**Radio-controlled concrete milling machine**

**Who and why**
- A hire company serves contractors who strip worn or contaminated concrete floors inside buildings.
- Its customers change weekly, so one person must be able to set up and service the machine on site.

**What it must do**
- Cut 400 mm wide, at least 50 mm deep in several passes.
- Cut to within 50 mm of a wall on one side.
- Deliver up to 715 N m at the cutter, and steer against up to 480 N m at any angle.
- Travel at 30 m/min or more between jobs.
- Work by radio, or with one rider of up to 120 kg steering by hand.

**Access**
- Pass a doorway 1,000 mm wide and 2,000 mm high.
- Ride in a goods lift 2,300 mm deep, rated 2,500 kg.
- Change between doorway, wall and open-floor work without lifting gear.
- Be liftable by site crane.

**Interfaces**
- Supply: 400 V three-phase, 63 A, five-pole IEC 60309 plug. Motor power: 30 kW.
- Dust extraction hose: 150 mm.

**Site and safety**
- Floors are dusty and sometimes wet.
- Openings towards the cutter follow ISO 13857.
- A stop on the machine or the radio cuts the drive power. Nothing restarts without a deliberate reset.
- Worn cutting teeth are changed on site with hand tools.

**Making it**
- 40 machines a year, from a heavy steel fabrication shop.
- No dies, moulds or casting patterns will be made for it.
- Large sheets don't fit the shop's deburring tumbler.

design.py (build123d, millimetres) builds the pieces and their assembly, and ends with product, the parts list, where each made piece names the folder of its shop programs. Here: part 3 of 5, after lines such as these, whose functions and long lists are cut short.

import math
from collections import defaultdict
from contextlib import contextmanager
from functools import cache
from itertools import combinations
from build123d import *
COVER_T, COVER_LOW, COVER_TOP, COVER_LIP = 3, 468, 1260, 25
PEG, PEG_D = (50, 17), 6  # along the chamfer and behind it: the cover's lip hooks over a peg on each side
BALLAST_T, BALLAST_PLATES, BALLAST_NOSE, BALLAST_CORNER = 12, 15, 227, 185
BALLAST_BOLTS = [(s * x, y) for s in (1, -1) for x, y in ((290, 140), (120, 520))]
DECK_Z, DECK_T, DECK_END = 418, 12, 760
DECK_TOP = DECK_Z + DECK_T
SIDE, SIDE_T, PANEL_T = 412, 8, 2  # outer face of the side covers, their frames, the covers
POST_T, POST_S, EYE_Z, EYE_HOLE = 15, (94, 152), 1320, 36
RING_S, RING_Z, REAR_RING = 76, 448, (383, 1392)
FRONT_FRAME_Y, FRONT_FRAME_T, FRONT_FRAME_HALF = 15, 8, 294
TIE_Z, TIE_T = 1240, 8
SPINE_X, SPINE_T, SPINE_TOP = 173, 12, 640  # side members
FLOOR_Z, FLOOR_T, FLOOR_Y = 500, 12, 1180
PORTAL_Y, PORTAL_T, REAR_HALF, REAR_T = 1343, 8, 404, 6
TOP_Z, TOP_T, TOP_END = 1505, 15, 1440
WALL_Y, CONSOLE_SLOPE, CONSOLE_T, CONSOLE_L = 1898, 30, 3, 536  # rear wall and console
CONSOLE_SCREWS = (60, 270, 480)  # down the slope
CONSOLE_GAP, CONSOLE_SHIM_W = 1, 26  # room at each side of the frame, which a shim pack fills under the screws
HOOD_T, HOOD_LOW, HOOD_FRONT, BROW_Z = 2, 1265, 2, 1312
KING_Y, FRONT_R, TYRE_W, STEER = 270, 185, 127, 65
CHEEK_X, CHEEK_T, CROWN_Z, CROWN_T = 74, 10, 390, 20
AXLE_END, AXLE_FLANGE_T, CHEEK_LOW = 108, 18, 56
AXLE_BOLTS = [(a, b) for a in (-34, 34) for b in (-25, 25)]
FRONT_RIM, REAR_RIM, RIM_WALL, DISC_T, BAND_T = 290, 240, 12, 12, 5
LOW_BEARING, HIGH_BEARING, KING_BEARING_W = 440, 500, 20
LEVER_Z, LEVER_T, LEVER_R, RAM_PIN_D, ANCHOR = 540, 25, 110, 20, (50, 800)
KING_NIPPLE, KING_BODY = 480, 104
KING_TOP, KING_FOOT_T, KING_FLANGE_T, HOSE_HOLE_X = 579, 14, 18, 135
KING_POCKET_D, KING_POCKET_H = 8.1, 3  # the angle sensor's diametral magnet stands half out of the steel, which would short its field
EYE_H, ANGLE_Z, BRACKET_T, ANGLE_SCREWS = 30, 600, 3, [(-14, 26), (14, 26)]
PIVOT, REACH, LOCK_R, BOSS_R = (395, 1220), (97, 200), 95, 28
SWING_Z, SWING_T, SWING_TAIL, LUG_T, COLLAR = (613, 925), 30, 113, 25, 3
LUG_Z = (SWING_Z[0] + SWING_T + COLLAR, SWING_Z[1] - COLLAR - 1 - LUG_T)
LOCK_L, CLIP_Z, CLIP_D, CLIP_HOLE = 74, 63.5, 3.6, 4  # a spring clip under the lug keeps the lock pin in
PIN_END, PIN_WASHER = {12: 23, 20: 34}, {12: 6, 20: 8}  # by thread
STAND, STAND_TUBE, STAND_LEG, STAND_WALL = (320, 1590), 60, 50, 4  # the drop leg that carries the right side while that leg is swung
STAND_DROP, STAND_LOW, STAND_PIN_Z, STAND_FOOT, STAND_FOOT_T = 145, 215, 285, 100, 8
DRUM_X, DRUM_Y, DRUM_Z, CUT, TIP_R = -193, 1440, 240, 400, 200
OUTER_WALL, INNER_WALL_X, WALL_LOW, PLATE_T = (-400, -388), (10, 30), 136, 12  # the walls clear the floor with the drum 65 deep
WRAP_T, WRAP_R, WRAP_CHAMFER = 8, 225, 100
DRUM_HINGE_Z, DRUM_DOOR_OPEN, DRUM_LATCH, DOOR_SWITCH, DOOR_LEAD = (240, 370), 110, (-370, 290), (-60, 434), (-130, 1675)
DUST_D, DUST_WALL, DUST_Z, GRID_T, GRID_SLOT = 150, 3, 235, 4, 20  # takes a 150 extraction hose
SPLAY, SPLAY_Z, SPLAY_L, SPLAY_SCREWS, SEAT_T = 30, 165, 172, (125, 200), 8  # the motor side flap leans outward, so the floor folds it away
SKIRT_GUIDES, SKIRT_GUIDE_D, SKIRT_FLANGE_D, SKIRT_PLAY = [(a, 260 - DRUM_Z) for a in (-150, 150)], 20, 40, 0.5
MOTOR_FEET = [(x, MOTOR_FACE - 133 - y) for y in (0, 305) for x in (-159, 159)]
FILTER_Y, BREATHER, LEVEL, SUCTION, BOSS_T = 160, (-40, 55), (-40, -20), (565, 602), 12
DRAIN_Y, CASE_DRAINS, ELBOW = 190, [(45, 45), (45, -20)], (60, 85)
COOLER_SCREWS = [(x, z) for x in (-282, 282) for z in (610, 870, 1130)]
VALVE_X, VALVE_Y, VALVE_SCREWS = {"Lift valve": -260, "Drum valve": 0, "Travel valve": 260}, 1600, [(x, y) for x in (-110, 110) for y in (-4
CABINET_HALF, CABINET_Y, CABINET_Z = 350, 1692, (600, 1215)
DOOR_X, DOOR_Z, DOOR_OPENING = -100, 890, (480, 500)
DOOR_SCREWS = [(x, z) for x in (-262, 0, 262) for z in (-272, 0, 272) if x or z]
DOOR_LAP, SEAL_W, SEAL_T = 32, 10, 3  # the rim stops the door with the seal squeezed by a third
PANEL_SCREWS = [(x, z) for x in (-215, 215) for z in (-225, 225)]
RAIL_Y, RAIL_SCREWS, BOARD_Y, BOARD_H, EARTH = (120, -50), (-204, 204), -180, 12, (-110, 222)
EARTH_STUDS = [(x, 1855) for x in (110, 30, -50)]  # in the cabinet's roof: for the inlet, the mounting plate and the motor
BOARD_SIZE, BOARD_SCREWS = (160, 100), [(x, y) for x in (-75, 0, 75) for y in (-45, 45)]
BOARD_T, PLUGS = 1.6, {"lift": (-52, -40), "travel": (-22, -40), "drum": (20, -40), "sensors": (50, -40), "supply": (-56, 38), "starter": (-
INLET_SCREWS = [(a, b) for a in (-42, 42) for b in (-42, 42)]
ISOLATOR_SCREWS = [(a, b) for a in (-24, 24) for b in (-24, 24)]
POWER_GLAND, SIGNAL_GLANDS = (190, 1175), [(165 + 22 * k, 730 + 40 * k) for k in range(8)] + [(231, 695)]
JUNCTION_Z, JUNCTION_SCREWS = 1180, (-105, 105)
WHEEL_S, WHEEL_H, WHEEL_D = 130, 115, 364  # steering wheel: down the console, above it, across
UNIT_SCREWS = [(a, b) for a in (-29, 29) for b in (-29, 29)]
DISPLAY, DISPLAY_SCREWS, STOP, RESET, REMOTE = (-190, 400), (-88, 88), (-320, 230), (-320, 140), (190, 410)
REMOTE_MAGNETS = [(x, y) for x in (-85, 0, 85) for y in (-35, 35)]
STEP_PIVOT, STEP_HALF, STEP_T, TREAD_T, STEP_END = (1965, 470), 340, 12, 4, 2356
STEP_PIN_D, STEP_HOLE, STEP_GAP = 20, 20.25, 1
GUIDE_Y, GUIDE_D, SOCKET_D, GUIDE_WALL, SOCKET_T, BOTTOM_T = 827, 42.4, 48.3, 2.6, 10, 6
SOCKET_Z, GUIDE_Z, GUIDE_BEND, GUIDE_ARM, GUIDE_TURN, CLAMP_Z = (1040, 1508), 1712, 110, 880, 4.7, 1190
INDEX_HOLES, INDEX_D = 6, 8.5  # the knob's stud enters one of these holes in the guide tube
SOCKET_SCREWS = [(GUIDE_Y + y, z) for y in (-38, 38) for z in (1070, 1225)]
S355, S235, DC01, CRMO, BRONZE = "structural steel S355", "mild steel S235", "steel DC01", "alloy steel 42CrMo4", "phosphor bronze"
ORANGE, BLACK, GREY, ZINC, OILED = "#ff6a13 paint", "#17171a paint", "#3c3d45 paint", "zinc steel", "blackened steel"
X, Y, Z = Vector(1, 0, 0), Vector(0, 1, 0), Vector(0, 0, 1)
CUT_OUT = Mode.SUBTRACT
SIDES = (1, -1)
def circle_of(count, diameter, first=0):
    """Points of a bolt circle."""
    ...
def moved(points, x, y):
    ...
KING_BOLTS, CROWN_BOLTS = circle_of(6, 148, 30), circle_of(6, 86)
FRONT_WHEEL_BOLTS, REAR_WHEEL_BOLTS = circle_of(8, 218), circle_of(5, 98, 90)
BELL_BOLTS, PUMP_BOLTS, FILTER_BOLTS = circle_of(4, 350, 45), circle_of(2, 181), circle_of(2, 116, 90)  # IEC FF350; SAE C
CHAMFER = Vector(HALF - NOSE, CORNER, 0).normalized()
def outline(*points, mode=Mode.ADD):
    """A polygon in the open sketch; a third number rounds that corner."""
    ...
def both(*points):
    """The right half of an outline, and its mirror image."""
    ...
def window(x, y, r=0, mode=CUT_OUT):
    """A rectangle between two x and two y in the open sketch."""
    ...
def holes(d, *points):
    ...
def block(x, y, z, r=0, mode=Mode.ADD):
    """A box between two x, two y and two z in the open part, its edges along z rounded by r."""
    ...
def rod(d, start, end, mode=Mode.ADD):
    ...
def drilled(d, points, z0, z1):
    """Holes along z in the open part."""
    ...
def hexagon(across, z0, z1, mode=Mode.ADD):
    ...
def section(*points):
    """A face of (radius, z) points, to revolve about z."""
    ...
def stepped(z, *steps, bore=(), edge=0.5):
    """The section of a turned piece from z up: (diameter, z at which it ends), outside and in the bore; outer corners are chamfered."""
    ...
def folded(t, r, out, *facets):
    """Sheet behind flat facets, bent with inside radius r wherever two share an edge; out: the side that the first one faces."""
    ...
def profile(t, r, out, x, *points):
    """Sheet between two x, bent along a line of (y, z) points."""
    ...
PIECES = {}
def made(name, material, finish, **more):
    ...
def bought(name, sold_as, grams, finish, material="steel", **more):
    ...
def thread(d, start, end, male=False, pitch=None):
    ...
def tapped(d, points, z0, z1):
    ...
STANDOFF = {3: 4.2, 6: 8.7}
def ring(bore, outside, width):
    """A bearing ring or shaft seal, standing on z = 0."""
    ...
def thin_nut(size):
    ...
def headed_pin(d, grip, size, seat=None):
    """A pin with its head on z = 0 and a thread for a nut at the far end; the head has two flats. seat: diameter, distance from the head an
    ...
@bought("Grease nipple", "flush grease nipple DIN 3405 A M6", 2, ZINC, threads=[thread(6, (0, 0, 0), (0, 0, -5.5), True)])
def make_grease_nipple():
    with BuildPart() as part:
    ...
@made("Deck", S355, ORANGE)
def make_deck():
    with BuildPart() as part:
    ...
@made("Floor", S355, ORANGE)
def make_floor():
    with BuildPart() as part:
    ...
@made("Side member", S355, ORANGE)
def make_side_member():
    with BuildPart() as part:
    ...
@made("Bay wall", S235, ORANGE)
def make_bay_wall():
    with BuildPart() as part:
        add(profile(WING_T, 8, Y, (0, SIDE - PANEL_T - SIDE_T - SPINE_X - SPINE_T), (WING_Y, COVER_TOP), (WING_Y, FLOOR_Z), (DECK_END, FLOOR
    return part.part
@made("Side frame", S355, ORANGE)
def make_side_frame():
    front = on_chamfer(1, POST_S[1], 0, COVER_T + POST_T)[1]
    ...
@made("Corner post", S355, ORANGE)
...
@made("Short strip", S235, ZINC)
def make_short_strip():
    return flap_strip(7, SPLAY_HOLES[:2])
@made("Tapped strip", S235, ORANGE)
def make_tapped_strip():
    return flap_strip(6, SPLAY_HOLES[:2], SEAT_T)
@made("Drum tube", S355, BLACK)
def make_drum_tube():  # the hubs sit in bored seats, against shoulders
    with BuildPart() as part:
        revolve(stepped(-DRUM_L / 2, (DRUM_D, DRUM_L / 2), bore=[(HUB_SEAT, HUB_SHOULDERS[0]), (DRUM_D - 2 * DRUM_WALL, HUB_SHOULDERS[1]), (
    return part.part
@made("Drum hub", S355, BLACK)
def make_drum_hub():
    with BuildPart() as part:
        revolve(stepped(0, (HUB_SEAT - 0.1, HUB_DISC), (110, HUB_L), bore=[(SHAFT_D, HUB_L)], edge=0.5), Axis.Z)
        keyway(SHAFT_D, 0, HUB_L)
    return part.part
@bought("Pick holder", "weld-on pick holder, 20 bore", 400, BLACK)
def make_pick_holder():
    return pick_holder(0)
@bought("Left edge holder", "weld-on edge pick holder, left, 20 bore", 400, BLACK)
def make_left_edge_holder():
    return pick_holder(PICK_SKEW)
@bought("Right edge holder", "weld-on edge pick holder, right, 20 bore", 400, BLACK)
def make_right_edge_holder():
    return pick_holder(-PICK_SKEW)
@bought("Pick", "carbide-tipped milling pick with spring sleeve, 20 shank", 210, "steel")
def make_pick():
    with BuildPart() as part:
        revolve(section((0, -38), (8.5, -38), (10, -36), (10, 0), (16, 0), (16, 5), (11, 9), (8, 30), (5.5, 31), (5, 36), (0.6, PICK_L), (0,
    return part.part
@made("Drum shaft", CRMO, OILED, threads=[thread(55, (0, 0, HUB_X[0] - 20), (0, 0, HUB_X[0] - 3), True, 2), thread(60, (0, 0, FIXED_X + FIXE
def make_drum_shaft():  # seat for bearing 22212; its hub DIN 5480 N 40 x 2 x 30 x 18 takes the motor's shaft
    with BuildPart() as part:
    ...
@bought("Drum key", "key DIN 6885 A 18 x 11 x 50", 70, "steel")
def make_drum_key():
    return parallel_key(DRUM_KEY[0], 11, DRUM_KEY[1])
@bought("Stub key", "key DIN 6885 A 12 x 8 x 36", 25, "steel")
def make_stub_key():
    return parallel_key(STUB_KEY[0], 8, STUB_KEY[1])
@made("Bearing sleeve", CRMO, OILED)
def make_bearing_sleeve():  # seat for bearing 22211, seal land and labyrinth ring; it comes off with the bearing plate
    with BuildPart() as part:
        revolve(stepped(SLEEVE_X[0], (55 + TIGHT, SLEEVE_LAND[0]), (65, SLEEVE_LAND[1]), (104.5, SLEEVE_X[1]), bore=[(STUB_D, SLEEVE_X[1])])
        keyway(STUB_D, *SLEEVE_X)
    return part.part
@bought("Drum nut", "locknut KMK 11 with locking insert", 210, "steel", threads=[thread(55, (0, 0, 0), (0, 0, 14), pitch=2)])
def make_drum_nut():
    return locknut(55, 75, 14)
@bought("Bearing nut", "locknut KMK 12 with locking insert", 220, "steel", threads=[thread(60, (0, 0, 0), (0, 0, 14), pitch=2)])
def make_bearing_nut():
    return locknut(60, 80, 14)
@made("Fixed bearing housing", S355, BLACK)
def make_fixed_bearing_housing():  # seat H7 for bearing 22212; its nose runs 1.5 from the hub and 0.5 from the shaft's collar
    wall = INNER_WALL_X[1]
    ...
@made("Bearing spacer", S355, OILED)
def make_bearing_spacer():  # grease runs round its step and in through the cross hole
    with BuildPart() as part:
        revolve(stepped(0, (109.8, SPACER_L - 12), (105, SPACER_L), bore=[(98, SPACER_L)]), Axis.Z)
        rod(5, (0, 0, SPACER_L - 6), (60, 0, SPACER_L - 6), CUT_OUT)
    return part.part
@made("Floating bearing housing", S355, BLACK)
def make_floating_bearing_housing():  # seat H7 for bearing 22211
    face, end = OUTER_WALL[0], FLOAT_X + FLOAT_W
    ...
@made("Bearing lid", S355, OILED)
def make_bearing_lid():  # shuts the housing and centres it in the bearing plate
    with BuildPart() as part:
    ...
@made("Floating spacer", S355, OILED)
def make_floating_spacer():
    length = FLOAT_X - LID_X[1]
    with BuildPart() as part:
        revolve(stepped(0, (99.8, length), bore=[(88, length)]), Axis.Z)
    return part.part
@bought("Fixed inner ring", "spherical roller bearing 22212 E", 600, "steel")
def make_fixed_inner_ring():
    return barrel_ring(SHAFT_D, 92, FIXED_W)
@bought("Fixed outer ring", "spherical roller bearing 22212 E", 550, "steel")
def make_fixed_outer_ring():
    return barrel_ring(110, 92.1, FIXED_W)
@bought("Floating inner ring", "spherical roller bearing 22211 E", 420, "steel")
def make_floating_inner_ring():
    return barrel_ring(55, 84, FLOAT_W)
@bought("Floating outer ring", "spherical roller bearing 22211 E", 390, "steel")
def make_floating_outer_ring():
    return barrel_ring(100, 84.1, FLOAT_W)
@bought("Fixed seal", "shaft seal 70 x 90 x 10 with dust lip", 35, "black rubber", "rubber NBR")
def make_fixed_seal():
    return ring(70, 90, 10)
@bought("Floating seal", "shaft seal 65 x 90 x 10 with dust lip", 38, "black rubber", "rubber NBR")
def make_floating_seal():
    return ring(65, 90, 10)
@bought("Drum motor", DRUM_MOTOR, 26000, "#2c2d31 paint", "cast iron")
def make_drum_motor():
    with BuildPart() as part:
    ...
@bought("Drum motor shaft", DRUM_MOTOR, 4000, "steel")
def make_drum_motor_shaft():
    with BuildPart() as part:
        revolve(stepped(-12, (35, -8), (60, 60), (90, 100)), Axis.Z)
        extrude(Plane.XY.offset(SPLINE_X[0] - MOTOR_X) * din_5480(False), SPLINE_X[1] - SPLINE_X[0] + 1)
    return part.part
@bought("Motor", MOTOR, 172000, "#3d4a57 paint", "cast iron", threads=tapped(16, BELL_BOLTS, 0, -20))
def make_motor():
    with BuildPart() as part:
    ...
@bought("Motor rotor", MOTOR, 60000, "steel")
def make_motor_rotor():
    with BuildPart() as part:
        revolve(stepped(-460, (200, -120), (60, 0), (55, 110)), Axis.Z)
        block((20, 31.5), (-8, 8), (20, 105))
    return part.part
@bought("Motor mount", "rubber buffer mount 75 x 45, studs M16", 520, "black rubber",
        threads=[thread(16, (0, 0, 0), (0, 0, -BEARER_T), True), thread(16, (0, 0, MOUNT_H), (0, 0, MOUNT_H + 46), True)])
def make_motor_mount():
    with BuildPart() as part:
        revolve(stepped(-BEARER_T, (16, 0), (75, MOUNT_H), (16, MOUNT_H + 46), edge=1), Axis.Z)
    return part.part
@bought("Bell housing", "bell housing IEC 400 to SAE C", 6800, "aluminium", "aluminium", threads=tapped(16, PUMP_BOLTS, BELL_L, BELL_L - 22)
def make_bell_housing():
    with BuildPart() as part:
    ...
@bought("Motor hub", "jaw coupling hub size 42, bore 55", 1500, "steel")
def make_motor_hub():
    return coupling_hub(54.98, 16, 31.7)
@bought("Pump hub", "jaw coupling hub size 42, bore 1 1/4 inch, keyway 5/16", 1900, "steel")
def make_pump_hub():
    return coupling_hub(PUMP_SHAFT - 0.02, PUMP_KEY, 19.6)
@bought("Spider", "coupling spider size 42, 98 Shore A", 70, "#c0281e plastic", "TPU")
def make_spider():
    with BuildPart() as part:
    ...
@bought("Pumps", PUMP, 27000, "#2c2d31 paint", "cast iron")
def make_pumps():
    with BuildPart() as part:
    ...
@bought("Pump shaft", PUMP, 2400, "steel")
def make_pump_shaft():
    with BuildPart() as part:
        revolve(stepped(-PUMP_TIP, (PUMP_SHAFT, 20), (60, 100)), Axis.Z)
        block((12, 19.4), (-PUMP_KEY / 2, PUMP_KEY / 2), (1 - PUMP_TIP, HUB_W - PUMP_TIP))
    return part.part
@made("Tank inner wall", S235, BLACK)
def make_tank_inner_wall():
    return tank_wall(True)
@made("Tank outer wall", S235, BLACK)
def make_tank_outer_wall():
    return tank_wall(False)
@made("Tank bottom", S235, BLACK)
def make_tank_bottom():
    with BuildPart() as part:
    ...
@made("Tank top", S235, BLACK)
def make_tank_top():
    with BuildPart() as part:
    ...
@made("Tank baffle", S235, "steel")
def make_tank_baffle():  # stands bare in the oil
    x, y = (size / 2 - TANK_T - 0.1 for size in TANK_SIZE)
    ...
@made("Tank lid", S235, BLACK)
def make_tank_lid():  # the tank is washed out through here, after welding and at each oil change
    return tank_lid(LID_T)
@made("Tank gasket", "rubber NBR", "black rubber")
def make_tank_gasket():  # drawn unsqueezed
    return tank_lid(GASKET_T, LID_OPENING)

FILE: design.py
@bought("Suction boss", "weld-in tank boss M60 x 2", 260, BLACK, threads=[thread(60, (0, 0, BOSS_T), (0, 0, -8), pitch=2)])
def make_suction_boss():
    with BuildPart() as part:
        revolve(stepped(-8, (70, 0), (80, BOSS_T), bore=[(60, BOSS_T)]), Axis.Z)
    return part.part


@bought("Hose tail", "adjustable elbow hose tail 51, M60 x 2, with O-ring", 900, ZINC, threads=[thread(60, (0, 0, 0), (0, 0, -18), True, 2)])
def make_hose_tail():  # 104 l/min pass its bore at 1.0 m/s, and the hose at 0.85
    out, back = ELBOW
    with BuildPart() as part:
        revolve(stepped(-18, (60, 0), (58, out + 28)), Axis.Z)
        hexagon(68, 0, 12)
        rod(51, (0, 0, out), (back, 0, out))
        drilled(46, [(0, 0)], -18, out + 24)
        rod(45, (0, 0, out), (back, 0, out), CUT_OUT)
    return part.part


@bought("Drain plug", "screw plug DIN 908 M16 x 1.5 with sealing ring", 22, ZINC, threads=[thread(16, (0, 0, 0), (0, 0, -12), True, 1.5)])
def make_drain_plug():
    with BuildPart() as part:
        revolve(stepped(-12, (16, 0), (21, 3)), Axis.Z)
        hexagon(8, -4.5, 3, CUT_OUT)
    return part.part


@bought("Return filter", "tank-top return filter 120 l/min, 10 um, with filler cap", 1900, "aluminium", "aluminium")
def make_return_filter():
    with BuildPart() as part:
        revolve(stepped(-230, (80, 0), (96, 56), (70, 66), edge=2), Axis.Z)
        block((-16, 16), (-70, 70), (0, 10), 12)
        rod(40, (30, 0, 32), (58, 0, 32))
        drilled(9, FILTER_BOLTS, 0, 10)
    return part.part


@bought("Breather", "tank breather M20 x 1.5, 10 um", 90, "black plastic", "PA6", threads=[thread(20, (0, 0, 0), (0, 0, -12), True, 1.5)])
def make_breather():
    with BuildPart() as part:
        revolve(stepped(-12, (20, 0), (28, 14), (56, 48), edge=2), Axis.Z)
    return part.part


@bought("Oil sensor", "oil level and temperature sensor 24 V, M20 x 1.5", 220, "brass", "brass", threads=[thread(20, (0, 0, 0), (0, 0, -12), True, 1.5)])
def make_oil_sensor():
    with BuildPart() as part:
        revolve(stepped(-300, (16, -270), (8, -12), (20, 0)), Axis.Z)
        hexagon(30, 0, 26)
    return part.part


# Cold air comes in at the front grille, straight to the motor's cowl; the fan blows it out through the cooler in the right side.
FAN_SCREWS, COOLER_D, COOLER_Z = circle_of(4, 450, 45), 65, COOLER_SCREWS[1][1]
COOLER_PORTS = [(150, -292), (-150, -292)]


@bought("Cooler", "air-oil cooler 12 kW, 120 l/min", 15000, "#0d0d0f paint", "aluminium",
        threads=tapped(8, [(x, COOLER_Z - z) for x, z in COOLER_SCREWS], 0, 12) + tapped(6, FAN_SCREWS, COOLER_D, COOLER_D - 14))
def make_cooler():
    with BuildPart() as part:
        block((-268, 268), (-318, 322), (0, COOLER_D), 4)
        block((-294, 294), (-290, 290), (0, 12))
        with Locations((0, 0, COOLER_D / 2)), GridLocations(0, 20, 1, 27):
            Box(290, 4, COOLER_D, mode=CUT_OUT)
        for x, y in COOLER_PORTS:
            rod(38, (x, y, COOLER_D), (x, y, COOLER_D + 8))
        drilled(8, [(x, COOLER_Z - z) for x, z in COOLER_SCREWS], 0, 12)
        drilled(6, FAN_SCREWS, COOLER_D, COOLER_D - 14)
    return part.part


FAN = "brushless fan motor 24 V 160 W with 385 blowing impeller and guard"


@bought("Fan", FAN, 2200, "black plastic", "PA6-GF30")
def make_fan():
    with BuildPart() as part:
        revolve(stepped(0, (404, 60), bore=[(392, 60)]), Axis.Z)
        revolve(stepped(48, (110, 90), bore=[(12.1, 59.9), (30.1, 75.1), (0, 90)]), Axis.Z)
        with Locations((0, 0, 57)), PolarLocations(125, 8):
            Box(146, 6, 6)
        for radius in range(68, 190, 15):
            revolve(section((radius - 2, 55), (radius + 2, 55), (radius + 2, 59), (radius - 2, 59)), Axis.Z)
        with Locations((0, 0, 3)), PolarLocations(218, 4, 45):
            Box(38, 26, 6)
        drilled(6.6, FAN_SCREWS, 0, 6)
    return part.part


@bought("Fan rotor", FAN, 600, "black plastic", "PA6-GF30")
def make_fan_rotor():
    with BuildPart() as part:
        revolve(stepped(8, (120, 46), (12, 60), (30, 75)), Axis.Z)
        with Locations((0, 0, 27)), PolarLocations(118, 7):
            Box(140, 70, 3, rotation=(25, 0, 0))
    return part.part


VALVE_H, FITTING_H, SECTION_H = 110, 8, 46


# Each row of ports: its y, how many, their pitch and the collar of each. The pitches leave a spanner room round ISO 8434-1 nuts.
SMALL_PORTS = ((-160, 6, 40, 24), (-112, 6, 40, 24))
PORT_ROWS = {"Lift": SMALL_PORTS, "Travel": SMALL_PORTS, "Drum": ((-160, 4, 60, 40), (-112, 5, 46, 24))}


def valve_port(valve, column, row):
    y, count, pitch, _ = PORT_ROWS[valve][row]
    return pitch * (column - (count - 1) / 2), y


def valve_block(valve, sections):
    """A manifold with its hose fittings and one solenoid valve for each section on top."""
    with BuildPart() as part:
        block((-120, 120), (-186, 55), (0, VALVE_H), 3)
        for row, (_, count, _, collar) in enumerate(PORT_ROWS[valve]):
            for x, y in (valve_port(valve, column, row) for column in range(count)):
                rod(collar, (x, y, VALVE_H), (x, y, VALVE_H + FITTING_H))
        for k in range(sections):
            x = 40 * (k - (sections - 1) / 2)
            block((x - 18, x + 18), (-34, 34), (VALVE_H, VALVE_H + SECTION_H))
            rod(34, (x, -80, VALVE_H + 24), (x, 80, VALVE_H + 24))
        drilled(11, VALVE_SCREWS, 0, VALVE_H)
    return part.part


@bought("Lift valve", "proportional valve block 24 V: two lifts and steering, 160 bar", 20000, "#62656b paint", "aluminium")
def make_lift_valve():
    return valve_block("Lift", 3)


@bought("Travel valve", "load-sensing travel valve block 24 V, 160 bar: proportional section, two reversing valves, brake release valve, switched flow divider", 23000, "#62656b paint", "aluminium")
def make_travel_valve():
    return valve_block("Travel", 5)


@bought("Drum valve", "load-sensing drum valve block 24 V with cross-port reliefs, 250 bar", 17000, "#62656b paint", "aluminium")
def make_drum_valve():
    return valve_block("Drum", 1)


STANDOFF_L, PANEL_PLATE_T, RAIL_H = 14, 3, 7.5
CABINET_END, CABINET_ROOF = WALL_Y - REAR_T, CABINET_Z[1] - PANEL_T

@made("Cabinet shell", DC01, ORANGE)
def make_cabinet_shell():
    low, high = CABINET_Z
    with BuildPart() as part:
        add(profile(PANEL_T, 2, Z, (-CABINET_HALF, CABINET_HALF), (CABINET_END, high), (CABINET_Y, high), (CABINET_Y, low), (CABINET_END, low)))
        for d, points in ((STANDOFF[6], moved(PANEL_SCREWS, DOOR_X, DOOR_Z)), (32.5, [POWER_GLAND]), (16.5, SIGNAL_GLANDS)):
            for x, z in points:
                rod(d, (x, CABINET_Y, z), (x, CABINET_Y + PANEL_T, z), CUT_OUT)
    return part.part


@made("Cabinet side", DC01, ORANGE)
def make_cabinet_side():
    low, high = CABINET_Z
    with BuildPart() as part:
        with BuildSketch():
            outline((CABINET_Y, low, 4), (CABINET_END, low), (CABINET_END, high), (CABINET_Y, high, 4))
        extrude(amount=PANEL_T)
    return part.part


def door_outline(lap, r, mode=Mode.ADD):
    x, y = (size / 2 + lap for size in DOOR_OPENING)
    window((-x, x), (-y, y), r, mode)


@made("Cabinet door", DC01, ORANGE)
def make_cabinet_door():
    with BuildPart() as part:
        with BuildSketch():
            door_outline(DOOR_LAP, 8)
            holes(7, *DOOR_SCREWS)
        extrude(amount=PANEL_T)
    return part.part


@made("Door rim", DC01, ORANGE)
def make_door_rim():
    with BuildPart() as part:
        with BuildSketch():
            door_outline(DOOR_LAP, 8)
            door_outline(SEAL_W + 3, 12, CUT_OUT)
            holes(7, *DOOR_SCREWS)
        extrude(amount=PANEL_T)
    return part.part


@made("Door seal", "foam", "black foam")
def make_door_seal():  # closed-cell EPDM
    with BuildPart() as part:
        with BuildSketch():
            door_outline(SEAL_W + 1, 14)
            door_outline(1, 8, CUT_OUT)
        extrude(amount=SEAL_T)
    return part.part


@made("Mounting plate", "galvanised steel DX51D", ZINC)
def make_mounting_plate():
    with BuildPart() as part:
        with BuildSketch():
            RectangleRounded(DOOR_OPENING[0] - 16, DOOR_OPENING[1] - 16, 5)
            holes(7, *PANEL_SCREWS, *((x, y) for x in RAIL_SCREWS for y in RAIL_Y), EARTH)
            holes(STANDOFF[3], *moved(BOARD_SCREWS, 0, BOARD_Y))
        extrude(amount=PANEL_PLATE_T)
    return part.part


@bought("DIN rail", "top-hat rail EN 60715 35 x 7.5, 430 long", 150, ZINC)
def make_din_rail():
    with BuildPart() as part:
        with BuildSketch(Plane.YZ):
            outline(*both((13.5, 0), (13.5, RAIL_H - 1), (17.5, RAIL_H - 1), (17.5, RAIL_H), (12.5, RAIL_H), (12.5, 1)))
        extrude(amount=215, both=True)
        drilled(6.2, [(x, 0) for x in RAIL_SCREWS], 0, 1)
    return part.part


def rail_device(width, height, depth):
    """A device whose foot clips over a 35 rail; terminals lie along its top and bottom."""
    with BuildPart() as part:
        block((-width / 2, width / 2), (-height / 2, height / 2), (RAIL_H - 4, 0.7 * depth))
        block((-width / 2, width / 2), (-0.28 * height, 0.28 * height), (RAIL_H, depth))
        block((-width, width), (-17.5, 17.5), (RAIL_H - 1, RAIL_H), mode=CUT_OUT)
        block((-width, width), (-17, 17), (0, RAIL_H), mode=CUT_OUT)
    return part.part


# rail, place along it, width, height, depth
DEVICES = {"Breaker": (0, -165, 54, 86, 80), "Control fuses": (0, -122, 26, 70, 60), "Phase monitor": (0, -95, 23, 90, 100),
           "Contactor": (0, -45, 55, 120, 130), "Soft starter": (0, 130, 70, 160, 165),
           "Power supply": (1, -135, 86, 125, 130), "Safety relay": (1, -60, 23, 100, 115), "Fuse terminals": (1, 20, 96, 70, 60), "Radio receiver": (1, 135, 70, 110, 65)}
SECOND_CONTACTOR = 35
RAIL_STOPS = ((-197, -78, -12.5, 2.5, 67.5, 90, 170), (-183, -87, -76.5, -43.5, -33, 73, 95, 175))  # beside the devices, on each rail


@bought("Rail stop", "screw-clamp end bracket for 35 rail, 9.5 wide", 15, "#9a9da1 plastic", "PA6 V0")
def make_rail_stop():
    return rail_device(9.5, 50, 33)


@bought("Breaker", "circuit breaker 3 x 63 A, 400 V", 380, "#d9dadb plastic", "PA6 V0")
def make_breaker():
    return rail_device(*DEVICES["Breaker"][2:])


@bought("Control fuses", "fuse terminals 3 x 4 A, 500 V, for the control supply", 60, "#9a9da1 plastic", "PA6 V0")
def make_control_fuses():
    return rail_device(*DEVICES["Control fuses"][2:])


@bought("Phase monitor", "phase order monitor 400 V", 130, "#d9dadb plastic", "PA6 V0")
def make_phase_monitor():
    return rail_device(*DEVICES["Phase monitor"][2:])


@bought("Contactor", "contactor 65 A AC-3, coil 24 V", 950, "#55585c plastic", "PA6 V0")
def make_contactor():
    return rail_device(*DEVICES["Contactor"][2:])


@bought("Soft starter", "soft starter 30 kW 400 V with overload relay and current output", 1900, "#55585c plastic", "PA6 V0")
def make_soft_starter():
    return rail_device(*DEVICES["Soft starter"][2:])


@bought("Power supply", "power supply 400 V to 24 V 20 A", 1500, "aluminium", "aluminium")
def make_power_supply():
    return rail_device(*DEVICES["Power supply"][2:])


@bought("Safety relay", "two-channel safety relay 24 V with monitored manual reset, contacts 8 A", 190, "#e8c21a plastic", "PA6 V0")
def make_safety_relay():
    return rail_device(*DEVICES["Safety relay"][2:])


@bought("Fuse terminals", "fuse terminal row 24 V with fan relay", 260, "#9a9da1 plastic", "PA6 V0")
def make_fuse_terminals():
    return rail_device(*DEVICES["Fuse terminals"][2:])


@bought("Radio receiver", "safety radio receiver 2.4 GHz, 24 V, CAN", 420, "black plastic", "PA6 V0")
def make_radio_receiver():
    return rail_device(*DEVICES["Radio receiver"][2:])


@made("Control board", "FR4", "green plastic")
def make_control_board():
    with BuildPart() as part:
        with BuildSketch():
            Rectangle(*BOARD_SIZE)
            holes(3.2, *BOARD_SCREWS)
        extrude(amount=BOARD_T)
    return part.part


LUG_TONGUE, LUG_BARREL, TOOTHED_T, STUD_FOOT = 1.5, (17, 0, 18), 0.7, 3


@bought("Earth stud", "earthing weld stud M6 x 12 with contact flange", 7, "stainless steel", threads=[thread(6, (0, 0, STUD_FOOT), (0, 0, STUD_FOOT + 12), True)])
def make_earth_stud():
    with BuildPart() as part:
        revolve(stepped(0, (14, STUD_FOOT), (6, STUD_FOOT + 12)), Axis.Z)
    return part.part


@bought("Earth lug", "angled earth ring lug 16 mm2, M6", 9, "tin", "copper")
def make_earth_lug():
    with BuildPart() as part:
        block((-7, LUG_BARREL[0] + 7), (-7, 7), (0, LUG_TONGUE), 6)
        rod(11, (*LUG_BARREL[:2], 0), LUG_BARREL)
        drilled(6.4, [(0, 0)], 0, LUG_TONGUE)
    return part.part


@bought("Earth washer", "serrated lock washer DIN 6798 A M6", 0.4, ZINC)
def make_earth_washer():
    return ring(6.4, 11, TOOTHED_T)


def grommet(hole, wall):
    with BuildPart() as part:
        revolve(stepped(-2, (hole + 4, 0), (hole, wall), (hole + 4, wall + 2), bore=[(LEAD, wall + 2)]), Axis.Z)
    return part.part


@bought("Bay grommet", "rubber grommet for hole 30, wall 12", 14, "black rubber", "rubber EPDM")
def make_bay_grommet():
    return grommet(30, SPINE_T)


@bought("Lamp grommet", "rubber grommet for hole 12, wall 2", 1, "black rubber", "rubber EPDM")
def make_lamp_grommet():
    return grommet(12, HOOD_T)


def gland(size, cable):
    with BuildPart() as part:
        revolve(stepped(-11, (size, 0), (size + 4, 0.7 * size + 8), bore=[(cable + 0.2, 0.7 * size + 8)]), Axis.Z)
        hexagon(size + 6, 0, 5)
        drilled(cable + 0.2, [(0, 0)], 0, 5)
    return part.part


@bought("Power gland", "cable gland M32 x 1.5", 40, "black plastic", "PA6", threads=[thread(32, (0, 0, 0), (0, 0, -11), True, 1.5)])
def make_power_gland():
    return gland(32, 22)


@bought("Power gland nut", "gland nut M32 x 1.5", 8, "black plastic", "PA6", threads=[thread(32, (0, 0, 0), (0, 0, 5), pitch=1.5)])
def make_power_gland_nut():
    return thin_nut(32)


@bought("Signal gland", "cable gland M16 x 1.5", 10, "black plastic", "PA6", threads=[thread(16, (0, 0, 0), (0, 0, -11), True, 1.5)])
def make_signal_gland():
    return gland(16, 8)


@bought("Signal gland nut", "gland nut M16 x 1.5", 3, "black plastic", "PA6", threads=[thread(16, (0, 0, 0), (0, 0, 5), pitch=1.5)])
def make_signal_gland_nut():
    return thin_nut(16)


@bought("Inlet", "appliance inlet IEC 60309, 63 A 400 V, five poles", 650, "#c0281e plastic", "PA6 V0")
def make_inlet():
    with BuildPart() as part:
        revolve(stepped(-40, (74, 0), (80, 85), bore=[(0, 16), (70, 85)]), Axis.Z)
        block((-53, 53), (-53, 53), (0, 8), 8)
        for x, y in [(0, 0), *circle_of(5, 36.5, 270)]:
            rod(8, (x, y, 16), (x, y, 78 if x or y else 45))
        drilled(6.6, INLET_SCREWS, 0, 8)
    return part.part


MAIN_SWITCH = "main switch 3 x 63 A, 400 V"


@bought("Isolator", MAIN_SWITCH, 300, "#55585c plastic", "PA6 V0", threads=tapped(5, ISOLATOR_SCREWS, 0, -14))
def make_isolator():
    with BuildPart() as part:
        block((-35, 35), (-40, 40), (0, -75), 4)
        revolve(stepped(-20.1, (24.1, -9.9), (12.1, 0), edge=0), Axis.Z, mode=CUT_OUT)
        drilled(5, ISOLATOR_SCREWS, 0, -14)
    return part.part


@bought("Isolator shaft", MAIN_SWITCH, 30, ZINC, threads=tapped(4, [(0, 0)], 34, 24))
def make_isolator_shaft():
    with BuildPart() as part:
        revolve(stepped(-20, (24, -10), (12, REAR_T)), Axis.Z)
        block((-4, 4), (-4, 4), (REAR_T, 34))
        drilled(4, [(0, 0)], 34, 24)
    return part.part


@bought("Isolator handle", "lockable rotary handle, red", 40, "#c0281e plastic", "PA6")
def make_isolator_handle():
    with BuildPart() as part:
        revolve(stepped(REAR_T + 1, (52, 18)), Axis.Z)
        block((-8, 8), (-32, 32), (14, 38), 6)
        block((-4.1, 4.1), (-4.1, 4.1), (0, 34), mode=CUT_OUT)
        drilled(4.5, [(0, 0)], 34, 38)
    return part.part


JUNCTION_PORTS = [-77 + 22 * k for k in range(8)]


@bought("Junction box", "eight-way M12 junction box 24 V", 380, "#e8c21a plastic", "PA6-GF30")
def make_junction_box():
    with BuildPart() as part:
        block((-115, 115), (-12, 12), (0, 6), 6)
        block((-94, 94), (-22, 22), (0, 24), 5)
        for x in JUNCTION_PORTS:
            rod(14, (x, 0, 24), (x, 0, 44))
        drilled(6.6, [(x, 0) for x in JUNCTION_SCREWS], 0, 6)
    return part.part


# ---------------------------------------------------------------- console, platform and cable guide
CONSOLE_TOP, CONSOLE_HALF = 2 * CONSOLE_T, REAR_HALF - PANEL_T + CONSOLE_GAP + CONSOLE_T


@made("Console", DC01, BLACK)
def make_console():
    half = CONSOLE_HALF
    with BuildPart() as part:
        add(folded(CONSOLE_T, 3, Z, [(x, y, CONSOLE_TOP) for x, y in both((half, 0), (half, CONSOLE_L))],
                   *([(s * half, y, z) for y, z in ((0, CONSOLE_TOP), (CONSOLE_L, CONSOLE_TOP), (CONSOLE_L, -36), (0, -36))] for s in SIDES)))
        for d, points in ((42, [(0, WHEEL_S)]), (9, moved(UNIT_SCREWS, 0, WHEEL_S)), (22.5, [STOP, RESET]), (14, [DISPLAY]), (7, [(DISPLAY[0] + x, DISPLAY[1]) for x in DISPLAY_SCREWS])):
            drilled(d, points, CONSOLE_T, CONSOLE_TOP)
        for y in CONSOLE_SCREWS:
            rod(7, (-half, y, -CONSOLE_DROP), (half, y, -CONSOLE_DROP), CUT_OUT)
    return part.part


@made("Console shim", "stainless steel 304", "stainless steel")
def make_console_shim():  # a pack of leaves, picked to fill the gap and drawn as one
    half = CONSOLE_SHIM_W / 2
    with BuildPart() as part:
        with BuildSketch():
            window((CONSOLE_SCREWS[0] - half, CONSOLE_SCREWS[-1] + half), (-half, half), 4, Mode.ADD)
            holes(7, *((y, 0) for y in CONSOLE_SCREWS))
        extrude(amount=CONSOLE_GAP)
    return part.part


ORBIT, WHEEL_HUB = "hydrostatic steering unit 80 cm3 with column", (66, 90)


@bought("Steering unit", ORBIT, 5600, "#2c2d31 paint", "cast iron", threads=tapped(8, UNIT_SCREWS, CONSOLE_T, -14))
def make_steering_unit():
    with BuildPart() as part:
        block((-42, 42), (-42, 42), (CONSOLE_T, -125), 8)
        rod(40, (0, 0, 0), (0, 0, 62))
        revolve(stepped(-60.1, (40.1, -19.9), (24.1, 62), edge=0), Axis.Z, mode=CUT_OUT)
        drilled(8, UNIT_SCREWS, CONSOLE_T, -14)
    return part.part


@bought("Steering shaft", ORBIT, 600, "steel", threads=[thread(12, (0, 0, WHEEL_HUB[1]), (0, 0, WHEEL_HUB[1] + 16), True)])
def make_steering_shaft():
    with BuildPart() as part:
        revolve(stepped(-60, (40, -20), (24, WHEEL_HUB[0]), (12, WHEEL_HUB[1] + 16)), Axis.Z)
        hexagon(17, WHEEL_HUB[0], WHEEL_HUB[1] - 1)
    return part.part


@bought("Steering wheel", "three-spoke steering wheel 365", 1300, "#121214 plastic", "PP")
def make_steering_wheel():
    radius = WHEEL_D / 2 - 9
    with BuildPart() as part:
        with BuildSketch(Plane.XZ), Locations((radius, WHEEL_H)):
            Circle(9)
        revolve(axis=Axis.Z)
        for x, y in circle_of(3, 2, -61):
            root, tip = Vector(26 * x, 26 * y, WHEEL_HUB[0] + 12), Vector(radius * x, radius * y, WHEEL_H)
            with BuildSketch(Plane(root, (-y, x, 0), tip - root)):
                RectangleRounded(23, 10, 4)
            extrude(amount=(tip - root).length - 2)
        revolve(stepped(WHEEL_HUB[0], (72, WHEEL_HUB[1]), edge=4), Axis.Z)
        hexagon(17.05, *WHEEL_HUB, CUT_OUT)
    return part.part


@bought("Display", "colour display 5 inch, 24 V, CAN", 520, "black plastic", "PC-ABS")
def make_display():
    with BuildPart() as part:
        block((-78, 78), (-55, 55), (0, 32), 10)
        block((-97, 97), (-12, 12), (0, 5), 8)
        block((-56, 56), (-42, 26), (30, 32), 2, CUT_OUT)
        with Locations((0, 40, 32)), GridLocations(28, 0, 4, 1):
            Cylinder(7, 3)
        drilled(6.6, [(x, 0) for x in DISPLAY_SCREWS], 0, 5)
    return part.part


@bought("Stop button", "emergency stop button 22 mm, two contacts, 24 V", 70, "#c0281e plastic", "PA6", threads=[thread(22, (0, 0, 0), (0, 0, -14), True, 1.5)])
def make_stop_button():
    with BuildPart() as part:
        revolve(stepped(-48, (19, -14), (22, 0), (34, 10), (20, 20), (42, 34), edge=2), Axis.Z)
    return part.part


@bought("Reset button", "push button 22 mm, blue, 24 V", 40, "#1d4fa8 plastic", "PA6", threads=[thread(22, (0, 0, 0), (0, 0, -14), True, 1.5)])
def make_reset_button():
    with BuildPart() as part:
        revolve(stepped(-48, (19, -14), (22, 0), (30, 8), (22, 11), edge=1), Axis.Z)
    return part.part


@bought("Stop button nut", "panel nut M22 x 1.5", 4, "black plastic", "PA6", threads=[thread(22, (0, 0, 0), (0, 0, 5), pitch=1.5)])
def make_stop_button_nut():
    return thin_nut(22)


@bought("Transmitter", "radio transmitter with two joysticks, display, stop button and magnetic base", 1500, "#4a4c52 plastic", "PA6-GF30")
def make_transmitter():
    with BuildPart() as part:
        block((-125, 125), (-65, 65), (0, 62), 24)
        block((-32, 32), (-48, -8), (60, 62), 2, CUT_OUT)
        for x in (-80, 80):
            add(Solid.make_cone(24, 6, 22, Plane((x, 0, 62))))
            rod(14, (x, 0, 80), (x, 0, 112))
        for x in (-30, 30):
            rod(6, (x, 35, 62), (x, 35, 80))
        rod(30, (0, 35, 62), (0, 35, 82))
        drilled(30.1, REMOTE_MAGNETS, 0, 4)
    return part.part


STEP_LOW = 2 * STEP_PIVOT[1] - FLOOR_Z


@made("Platform lug", S355, ORANGE)
def make_platform_lug():
    end = STEP_PIVOT[0] + 28
    with BuildPart() as part:
        with BuildSketch():
            outline((1760, FLOOR_Z), (end, FLOOR_Z, 26), (end, STEP_LOW, 26), (1870, STEP_LOW, 20), (1760, FLOOR_Z - 12))
            holes(STEP_HOLE, STEP_PIVOT)
        extrude(amount=STEP_T)
    return part.part


@made("Platform arm", S355, BLACK)
def make_platform_arm():
    with BuildPart() as part:
        with BuildSketch():
            outline((1850, FLOOR_Z, 4), (STEP_END, FLOOR_Z, 8), (STEP_END, FLOOR_Z - 45, 8), (STEP_PIVOT[0], STEP_LOW, 100), (1850, FLOOR_Z - 30, 8))
            holes(STEP_HOLE, STEP_PIVOT)
        extrude(amount=STEP_T)
    return part.part


@made("Platform tread", S235, BLACK)
def make_platform_tread():
    low = FLOOR_Z - 42
    with BuildPart() as part:
        add(profile(TREAD_T, 4, -Y, (-STEP_HALF, STEP_HALF), (STEP_PIVOT[0] + 30, low), (STEP_PIVOT[0] + 30, FLOOR_Z), (STEP_END, FLOOR_Z), (STEP_END, low)))
        with BuildSketch(Plane((0, (STEP_PIVOT[0] + 30 + STEP_END) / 2, FLOOR_Z))), GridLocations(70, 60, 9, 5):
            Circle(11)
        extrude(amount=-TREAD_T, mode=CUT_OUT)
    return part.part


STEP_GRIP = 2 * STEP_T + 2 * STEP_GAP


@made("Platform pin", CRMO, OILED, threads=[thread(12, (0, 0, -STEP_GRIP - 3.5), (0, 0, -STEP_GRIP - PIN_END[12]), True)])
def make_platform_pin():
    return headed_pin(STEP_PIN_D, STEP_GRIP, 12)


BUFFER_L = STEP_PIVOT[0] + STEP_PIVOT[1] - FLOOR_Z - WALL_Y


@bought("Platform buffer", "rubber-faced holding magnet 50 x 37, 150 N, stud M6", 140, "black rubber", threads=[thread(6, (0, 0, 0), (0, 0, -10), True)])
def make_platform_buffer():
    with BuildPart() as part:
        revolve(stepped(-10, (6, 0), (50, BUFFER_L), edge=1), Axis.Z)
    return part.part


@made("Socket plate", S235, GREY)
def make_socket_plate():
    with BuildPart() as part:
        with BuildSketch():
            window((GUIDE_Y - 52, GUIDE_Y + 52), (SOCKET_Z[0], 1245), 8, Mode.ADD)
            holes(9, *SOCKET_SCREWS)
        extrude(amount=SOCKET_T)
    return part.part


SOCKET_X = SIDE - PANEL_T + SOCKET_T + SOCKET_D / 2


@made("Guide socket", S235, GREY)
def make_guide_socket():
    with BuildPart() as part:
        revolve(stepped(SOCKET_Z[0], (SOCKET_D, SOCKET_Z[1]), bore=[(SOCKET_D - 2 * GUIDE_WALL, SOCKET_Z[1])], edge=0), Axis.Z)
        rod(9, (0, 0, CLAMP_Z), (0, -SOCKET_D, CLAMP_Z), CUT_OUT)
    return part.part


@made("Socket bottom", S235, GREY)
def make_socket_bottom():
    with BuildPart() as part:
        with BuildSketch():
            Circle(SOCKET_D / 2)
            holes(10, (0, 0))
        extrude(amount=BOTTOM_T)
    return part.part


@bought("Weld nut", "square weld nut DIN 928 M8", 8, GREY, threads=[thread(8, (0, 0, 0), (0, 0, 8))])
def make_weld_nut():
    with BuildPart() as part:
        block((-7, 7), (-7, 7), (0, 8), 1)
        drilled(8, [(0, 0)], 0, 8)
    return part.part


GUIDE_RISE = GUIDE_Z - GUIDE_BEND - SOCKET_Z[0]
INDEX_MOUTHS = [Vector(x, y, CLAMP_Z - SOCKET_Z[0]) for x, y in circle_of(INDEX_HOLES, GUIDE_D, -90 - GUIDE_TURN)]


@made("Guide tube", S235, "#8d8f96 paint")
def make_guide_tube():
    with BuildPart() as part:
        with BuildLine(Plane.YZ):
            FilletPolyline((0, 0), (0, GUIDE_RISE + GUIDE_BEND), (GUIDE_ARM, GUIDE_RISE + GUIDE_BEND), radius=GUIDE_BEND)
        with BuildSketch():
            Circle(GUIDE_D / 2)
            holes(GUIDE_D - 2 * GUIDE_WALL, (0, 0))
        sweep()
        for mouth in INDEX_MOUTHS:
            rod(INDEX_D, (mouth.X / 2, mouth.Y / 2, mouth.Z), (2 * mouth.X, 2 * mouth.Y, mouth.Z), CUT_OUT)
    return part.part


@bought("Guide ball", "ball end cap 50 for tube 42.4 x 2.6", 230, "#8d8f96 paint")
def make_guide_ball():
    with BuildPart() as part:
        with Locations((0, 0, 13.5)):
            Sphere(25)
        block((-30, 30), (-30, 30), (0, -20), mode=CUT_OUT)
        revolve(stepped(-20, (GUIDE_D - 2 * GUIDE_WALL - 0.3, 1)), Axis.Z)
    return part.part


# ---------------------------------------------------------------- where each copy goes, on which body, in which order
AT, BODIES, JOINS, ORDER = defaultdict(list), defaultdict(list, frame=[]), [], [[]]


def at(point, z_dir=Z, x_dir=None):
    return Plane(point, x_dir=x_dir, z_dir=z_dir).location


def lengthwise(x):
    """For a plate drawn in (y, z), from x to the right."""
    return at((x, 0, 0), X, Y)


def crosswise(y, x=0, z=0):
    """For a plate drawn in (x, z), from y forward."""
    return at((x, y, z), -Y, X)


def each_side(x, t):
    return lengthwise(x), lengthwise(-x - t)


def spots(place, points, z=0, way=1):
    """Places on a plate at height z, looking along its z (1) or against it (-1)."""
    return [place * at((x, y, z), Z * way, X) for x, y in points]


def copy_of(piece, place, on):
    AT[piece].append(place)
    name = f"{piece}-{len(AT[piece])}"
    BODIES[on].append(name)
    return name


def step(names, way, travel):
    """way: a direction, or a list of straight moves from the place outward."""
    moves = {"path": [list(move) for move in way]} if isinstance(way, list) else {"from": [round(v, 6) for v in way], "travel": travel}
    ORDER[-1].append({"put": names, **moves})


def put(piece, *places, way=None, travel=None, on="frame", **joined):
    """Copies come in one by one from way, or along their own z; joined: a kind of join and the copies that it goes to."""
    names = []
    for place in places:
        names.append(copy_of(piece, place, on))
        step(names[-1:], way or Plane(place).z_dir, travel or 100)
        JOINS.extend([names[-1], other, kind] for kind, others in joined.items() for other in others)
    return names

def fasten(size, places, on="frame", way=None, **joined):
    """Standard parts that come in side by side along their own z. Screws in tapped steel go in with thread locker."""
    PIECES.setdefault(size, {"bought": size})
    names = [copy_of(size, place, on) for place in places]
    step(names, way or Plane(places[0]).z_dir, 4 + int(size.split("x")[1]) if "x" in size else 22)
    JOINS.extend([name, other, kind] for name in names for kind, others in joined.items() for other in others)
    return names


def unit(place, *parts, way=None, travel=100):
    """The parts of one bought unit: (piece, body) or (piece, body, its place in the unit)."""
    names = [copy_of(piece, place * (more[0] if more else Pos()), on) for piece, on, *more in parts]
    step(names, way or Plane(place).z_dir, travel)
    return names


def join(kind, name, *others):
    JOINS.extend([name, other, kind] for other in others)


@contextmanager
def group(name, way, travel):
    """Built on the bench, then put in as one."""
    ORDER.append([])
    yield
    steps = ORDER.pop()
    ORDER[-1].append({"group": name, "steps": steps})
    step(["@" + name], way, travel)


def pin_through(piece, head, grip, on, way=None):
    """A headed pin; its washer and locknut draw up on the pin's shoulder, or on the plate that a stepped pin sits in."""
    put(piece, head, travel=grip + 30, on=on)
    put("Pin washer", *spots(head, [(0, 0)], -grip, -1), way=way, travel=30, on=on)
    fasten("ISO7040 M12", spots(head, [(0, 0)], -grip - PIN_WASHER[12], -1), on, way)


def lock_pin(place, on):
    """The pin, and the clip that comes in along the place's x."""
    put("Lock pin", place, on=f"{on} lock")
    put("Spring clip", place * Pos(0, 0, -CLIP_Z), way=Plane(place).x_dir, travel=CLIP_AWAY, on=f"{on} clip")


def skirt_guides(face):
    """On a face of the drum housing whose z looks out."""
    put("Skirt guide", *spots(face, SKIRT_GUIDES), travel=20)
    fasten("ISO10642 M8x20", spots(face, SKIRT_GUIDES, SKIRT_GAP + 4))


SPLAY_STRIPS, CLIP_AWAY = [(0, 0), (-sum(SPLAY_SCREWS), 0)], 45


def weld_frame():
    deck = put("Deck", Pos(0, 0, DECK_Z))
    members = put("Side member", *each_side(SPINE_X, SPINE_T), way=Z, weld=deck)
    floor = put("Floor", Pos(0, 0, FLOOR_Z), way=-Z, weld=members)
    portal = put("Portal", crosswise(PORTAL_Y + PORTAL_T), way=Y, weld=members + floor)
    put("Steering anchor", Pos(0, ANCHOR[1], LEVER_Z), travel=200, weld=members)
    put("Motor bearer", *(Pos(0, y, SPINE_TOP) for _, y in MOTOR_FEET[::2]), weld=members)
    braced = put("Front frame", crosswise(FRONT_FRAME_Y + FRONT_FRAME_T), way=Z, weld=deck)
    frame_x = SIDE - PANEL_T - SIDE_T
    for s, member, place in zip(SIDES, members, each_side(frame_x, SIDE_T)):
        for z in LUG_Z:
            put("Swing lug", at((s * PIVOT[0], PIVOT[1], z + LUG_T * (s < 0)), Z * s, X * s), way=X * s, travel=300, weld=[member] + portal)
        wall = put("Bay wall", Pos(SPINE_X + SPINE_T if s > 0 else -frame_x, 0, 0), way=X * s, travel=300, weld=[member] + deck)
        side = put("Side frame", place, way=X * s, weld=wall + deck)
        out = Vector(s * CHAMFER.Y, -CHAMFER.X, 0)
        post = put("Corner post", at(on_chamfer(s, 0, 0, COVER_T + POST_T * (s > 0)), out * s, (s * CHAMFER.X, CHAMFER.Y, 0)), way=out, weld=deck + side)
        braced += side + post
        put("Lashing ring", at(on_chamfer(s, RING_S, RING_Z, COVER_T), out, (s * CHAMFER.X, CHAMFER.Y, 0)), weld=post)
    tie = put("Front tie", Pos(0, 0, TIE_Z), travel=150, weld=braced)
    put("Cover peg", *(Pos(on_chamfer(s, PEG[0], TIE_Z + TIE_T, PEG[1])) for s in SIDES), weld=tie)
    with group("drum housing", -Z, 500):
        wrapper = put("Drum wrapper", Pos(DRUM_X, DRUM_Y, DRUM_Z))
        walls = put("Inner drum wall", DRUM * Pos(0, 0, INNER_WALL_X[0]), weld=wrapper) + put("Outer drum wall", DRUM * Pos(0, 0, OUTER_WALL[0]), way=-X, weld=wrapper)
        put("Drum door frame", crosswise(DRUM_DOOR_Y), way=Y, weld=walls + wrapper)
        put("Tapped strip", *spots(SPLAYED, SPLAY_STRIPS), weld=walls[:1])
        with group("drum door", Y, 100):
            door = put("Drum door", crosswise(DRUM_DOOR_Y + WRAP_T), on="drum door")
            port = put("Dust port", at((DRUM_X, DRUM_DOOR_Y + WRAP_T, DUST_Z), Y), on="drum door", weld=door)
            put("Port grid", crosswise(WALL_Y - 10, DRUM_X, DUST_Z), way=Y, on="drum door", weld=port)
            hinges = [unit(Pos(*DRUM_HINGE_AXIS, z), ("Door hinge pin", "frame"), ("Door hinge socket", "drum door"), way=X) for z in DRUM_HINGE_Z]
        for fixed_half, moving_half in hinges:
            join("weld", fixed_half, walls[0])
            join("weld", moving_half, *door)
    join("weld", floor[0], *walls)
    put("Stand socket", Pos(*STAND), way=-Z, weld=floor)
    put("Platform lug", *each_side(STEP_HALF + STEP_T + STEP_GAP, STEP_T), way=-Z, weld=floor)
    with group("cabinet", Y, 400):
        wall = put("Rear wall", crosswise(WALL_Y))
        shell = put("Cabinet shell", Pos(), way=-Y, weld=wall)
        put("Earth stud", *spots(Pos(), EARTH_STUDS, CABINET_ROOF, -1), way=[Z * -20, X * 500], weld=shell)
        for s, place in zip(SIDES, each_side(CABINET_HALF, PANEL_T)):
            put("Cabinet side", place, way=X * s, weld=wall + shell)
    join("weld", wall[0], *floor)
    frames = [put("Rear frame", place, way=X * s, weld=floor + portal + wall)[0] for s, place in zip(SIDES, each_side(REAR_HALF - PANEL_T - REAR_T, REAR_T))]
    bar = put("Top bar", Pos(0, 0, TOP_Z), weld=portal + frames)
    put("Lashing ring", *(at((s * REAR_RING[0], REAR_RING[1], TOP_Z + TOP_T), Z, Y) for s in SIDES), weld=bar)


def fit_ballast():
    for k in range(1, BALLAST_PLATES + 1):
        put("Ballast plate", Pos(0, 0, DECK_Z - k * BALLAST_T), way=-Z)
    fasten("ISO4017 M20x220", spots(Pos(), BALLAST_BOLTS, DECK_Z - BALLAST_PLATES * BALLAST_T, -1))
    fasten("ISO7089 M20", spots(Pos(), BALLAST_BOLTS, DECK_TOP))
    fasten("ISO7040 M20", spots(Pos(), BALLAST_BOLTS, DECK_TOP + 3))


def wheel(name, hub, rim_place, on):
    """A rim with its disc welded in and its tyre pressed on."""
    rim = put(f"{name} rim", rim_place, on=on)
    put(f"{name} disc", hub, on=on, weld=rim)
    join("press", unit(rim_place, (f"{name} band", on), (f"{name} tyre", on), travel=140)[0], *rim)


KING, FRONT_AXLE, DRUM = Pos(0, KING_Y, 0), at((0, KING_Y, FRONT_R), X, Y), at((0, DRUM_Y, DRUM_Z), X, Y)
STAND_LOCK = at((STAND[0], STAND[1] + STAND_TUBE / 2, STAND_PIN_Z), Y, X)
RAM_Z = LEVER_Z + LEVER_T + EYE_H / 2
RAM_WAY = Vector(LEVER_R - ANCHOR[0], KING_Y - ANCHOR[1], 0).normalized()


def fit_steering():
    housing = put("Kingpin housing", KING, travel=130)
    fasten("ISO4762 M12x30", spots(KING, KING_BOLTS, DECK_TOP + KING_FLANGE_T))
    put("Grease nipple", KING * at((0, -KING_BODY / 2, KING_NIPPLE), -Y), travel=20)
    cone, cup = unit(KING * Pos(0, 0, LOW_BEARING), ("Lower cone", "fork"), ("Lower cup", "frame", Pos(0, 0, KING_BEARING_W - CUP_W)), way=-Z)
    join("press", cup, *housing)
    put("Kingpin seal", KING * Pos(0, 0, DECK_TOP - 2), way=-Z, press=housing)
    with group("fork", -Z, 400):
        crown = put("Fork crown", KING * Pos(0, 0, CROWN_Z), on="fork")
        put("Fork cheek", *(FRONT_AXLE * Pos(0, 0, x) for x in (CHEEK_X, -CHEEK_X - CHEEK_T)), way=-Z, on="fork", weld=crown)
        pin = put("Kingpin", KING, on="fork", press=[cone])
        fasten("ISO4762 M10x30", spots(KING, CROWN_BOLTS, CROWN_Z, -1), "fork")
        put("MAGNET 8x6", KING * Pos(0, 0, KING_TOP - KING_POCKET_H), on="fork", glue=pin)
        with group("front wheel", -Z, 300):
            unit(FRONT_AXLE, ("Hub motor axle", "fork"), ("Hub motor case", "front wheel"))
            with group("front rim", X, 200):
                wheel("Front", FRONT_AXLE, FRONT_AXLE, "front wheel")
            fasten("ISO4762 M10x25", spots(FRONT_AXLE, FRONT_WHEEL_BOLTS, DISC_T), "front wheel")
        for s in SIDES:
            side = at((s * (CHEEK_X + CHEEK_T), KING_Y, FRONT_R), X * s, Y * s)
            put("Axle flange", side, on="fork")
            fasten("ISO4762 M10x30", spots(side, AXLE_BOLTS, AXLE_FLANGE_T), "fork")
            put("Twin banjo" if s > 0 else "Banjo", side * Pos(0, 0, AXLE_END - CHEEK_X - CHEEK_T), on="fork")
    _, cup = unit(KING * Pos(0, 0, HIGH_BEARING), ("Upper cone", "fork"), ("Upper cup", "frame"))
    join("press", cup, *housing)
    put("Kingpin felt", KING * Pos(0, 0, HIGH_BEARING + CUP_W), press=housing)
    put("Kingpin spacer", KING * Pos(0, 0, SPACER_Z), on="fork")
    put("Steering lever", KING * Pos(0, 0, LEVER_Z), on="fork")
    put("Kingpin nut", KING * Pos(0, 0, LEVER_Z + LEVER_T), on="fork")
    unit(at((*ANCHOR, RAM_Z), RAM_WAY, Z), ("Steering barrel", "steering barrel"), ("Steering rod", "steering rod"), way=[Z * 12, Y * -350])
    for point, on, way in ((ANCHOR, "frame", None), ((LEVER_R, KING_Y), "fork", [Z * -30, Y * -100, Z * 900])):
        pin_through("Steering pin", Pos(*point, LEVER_Z + RAM_GRIP), RAM_GRIP, on, way)
    with group("angle sensor", Z, 100):
        put("Sensor bracket", KING * Pos(0, 0, ANGLE_Z))
        put("Angle sensor", KING * Pos(0, 0, ANGLE_Z), way=-Z)
        fasten("ISO7380 M4x12", spots(KING, SENSOR_SCREWS, ANGLE_Z + BRACKET_T))
    fasten("ISO7380 M6x12", spots(lengthwise(BRACKET_T - SPINE_X), moved(ANGLE_SCREWS, KING_Y, ANGLE_Z)))
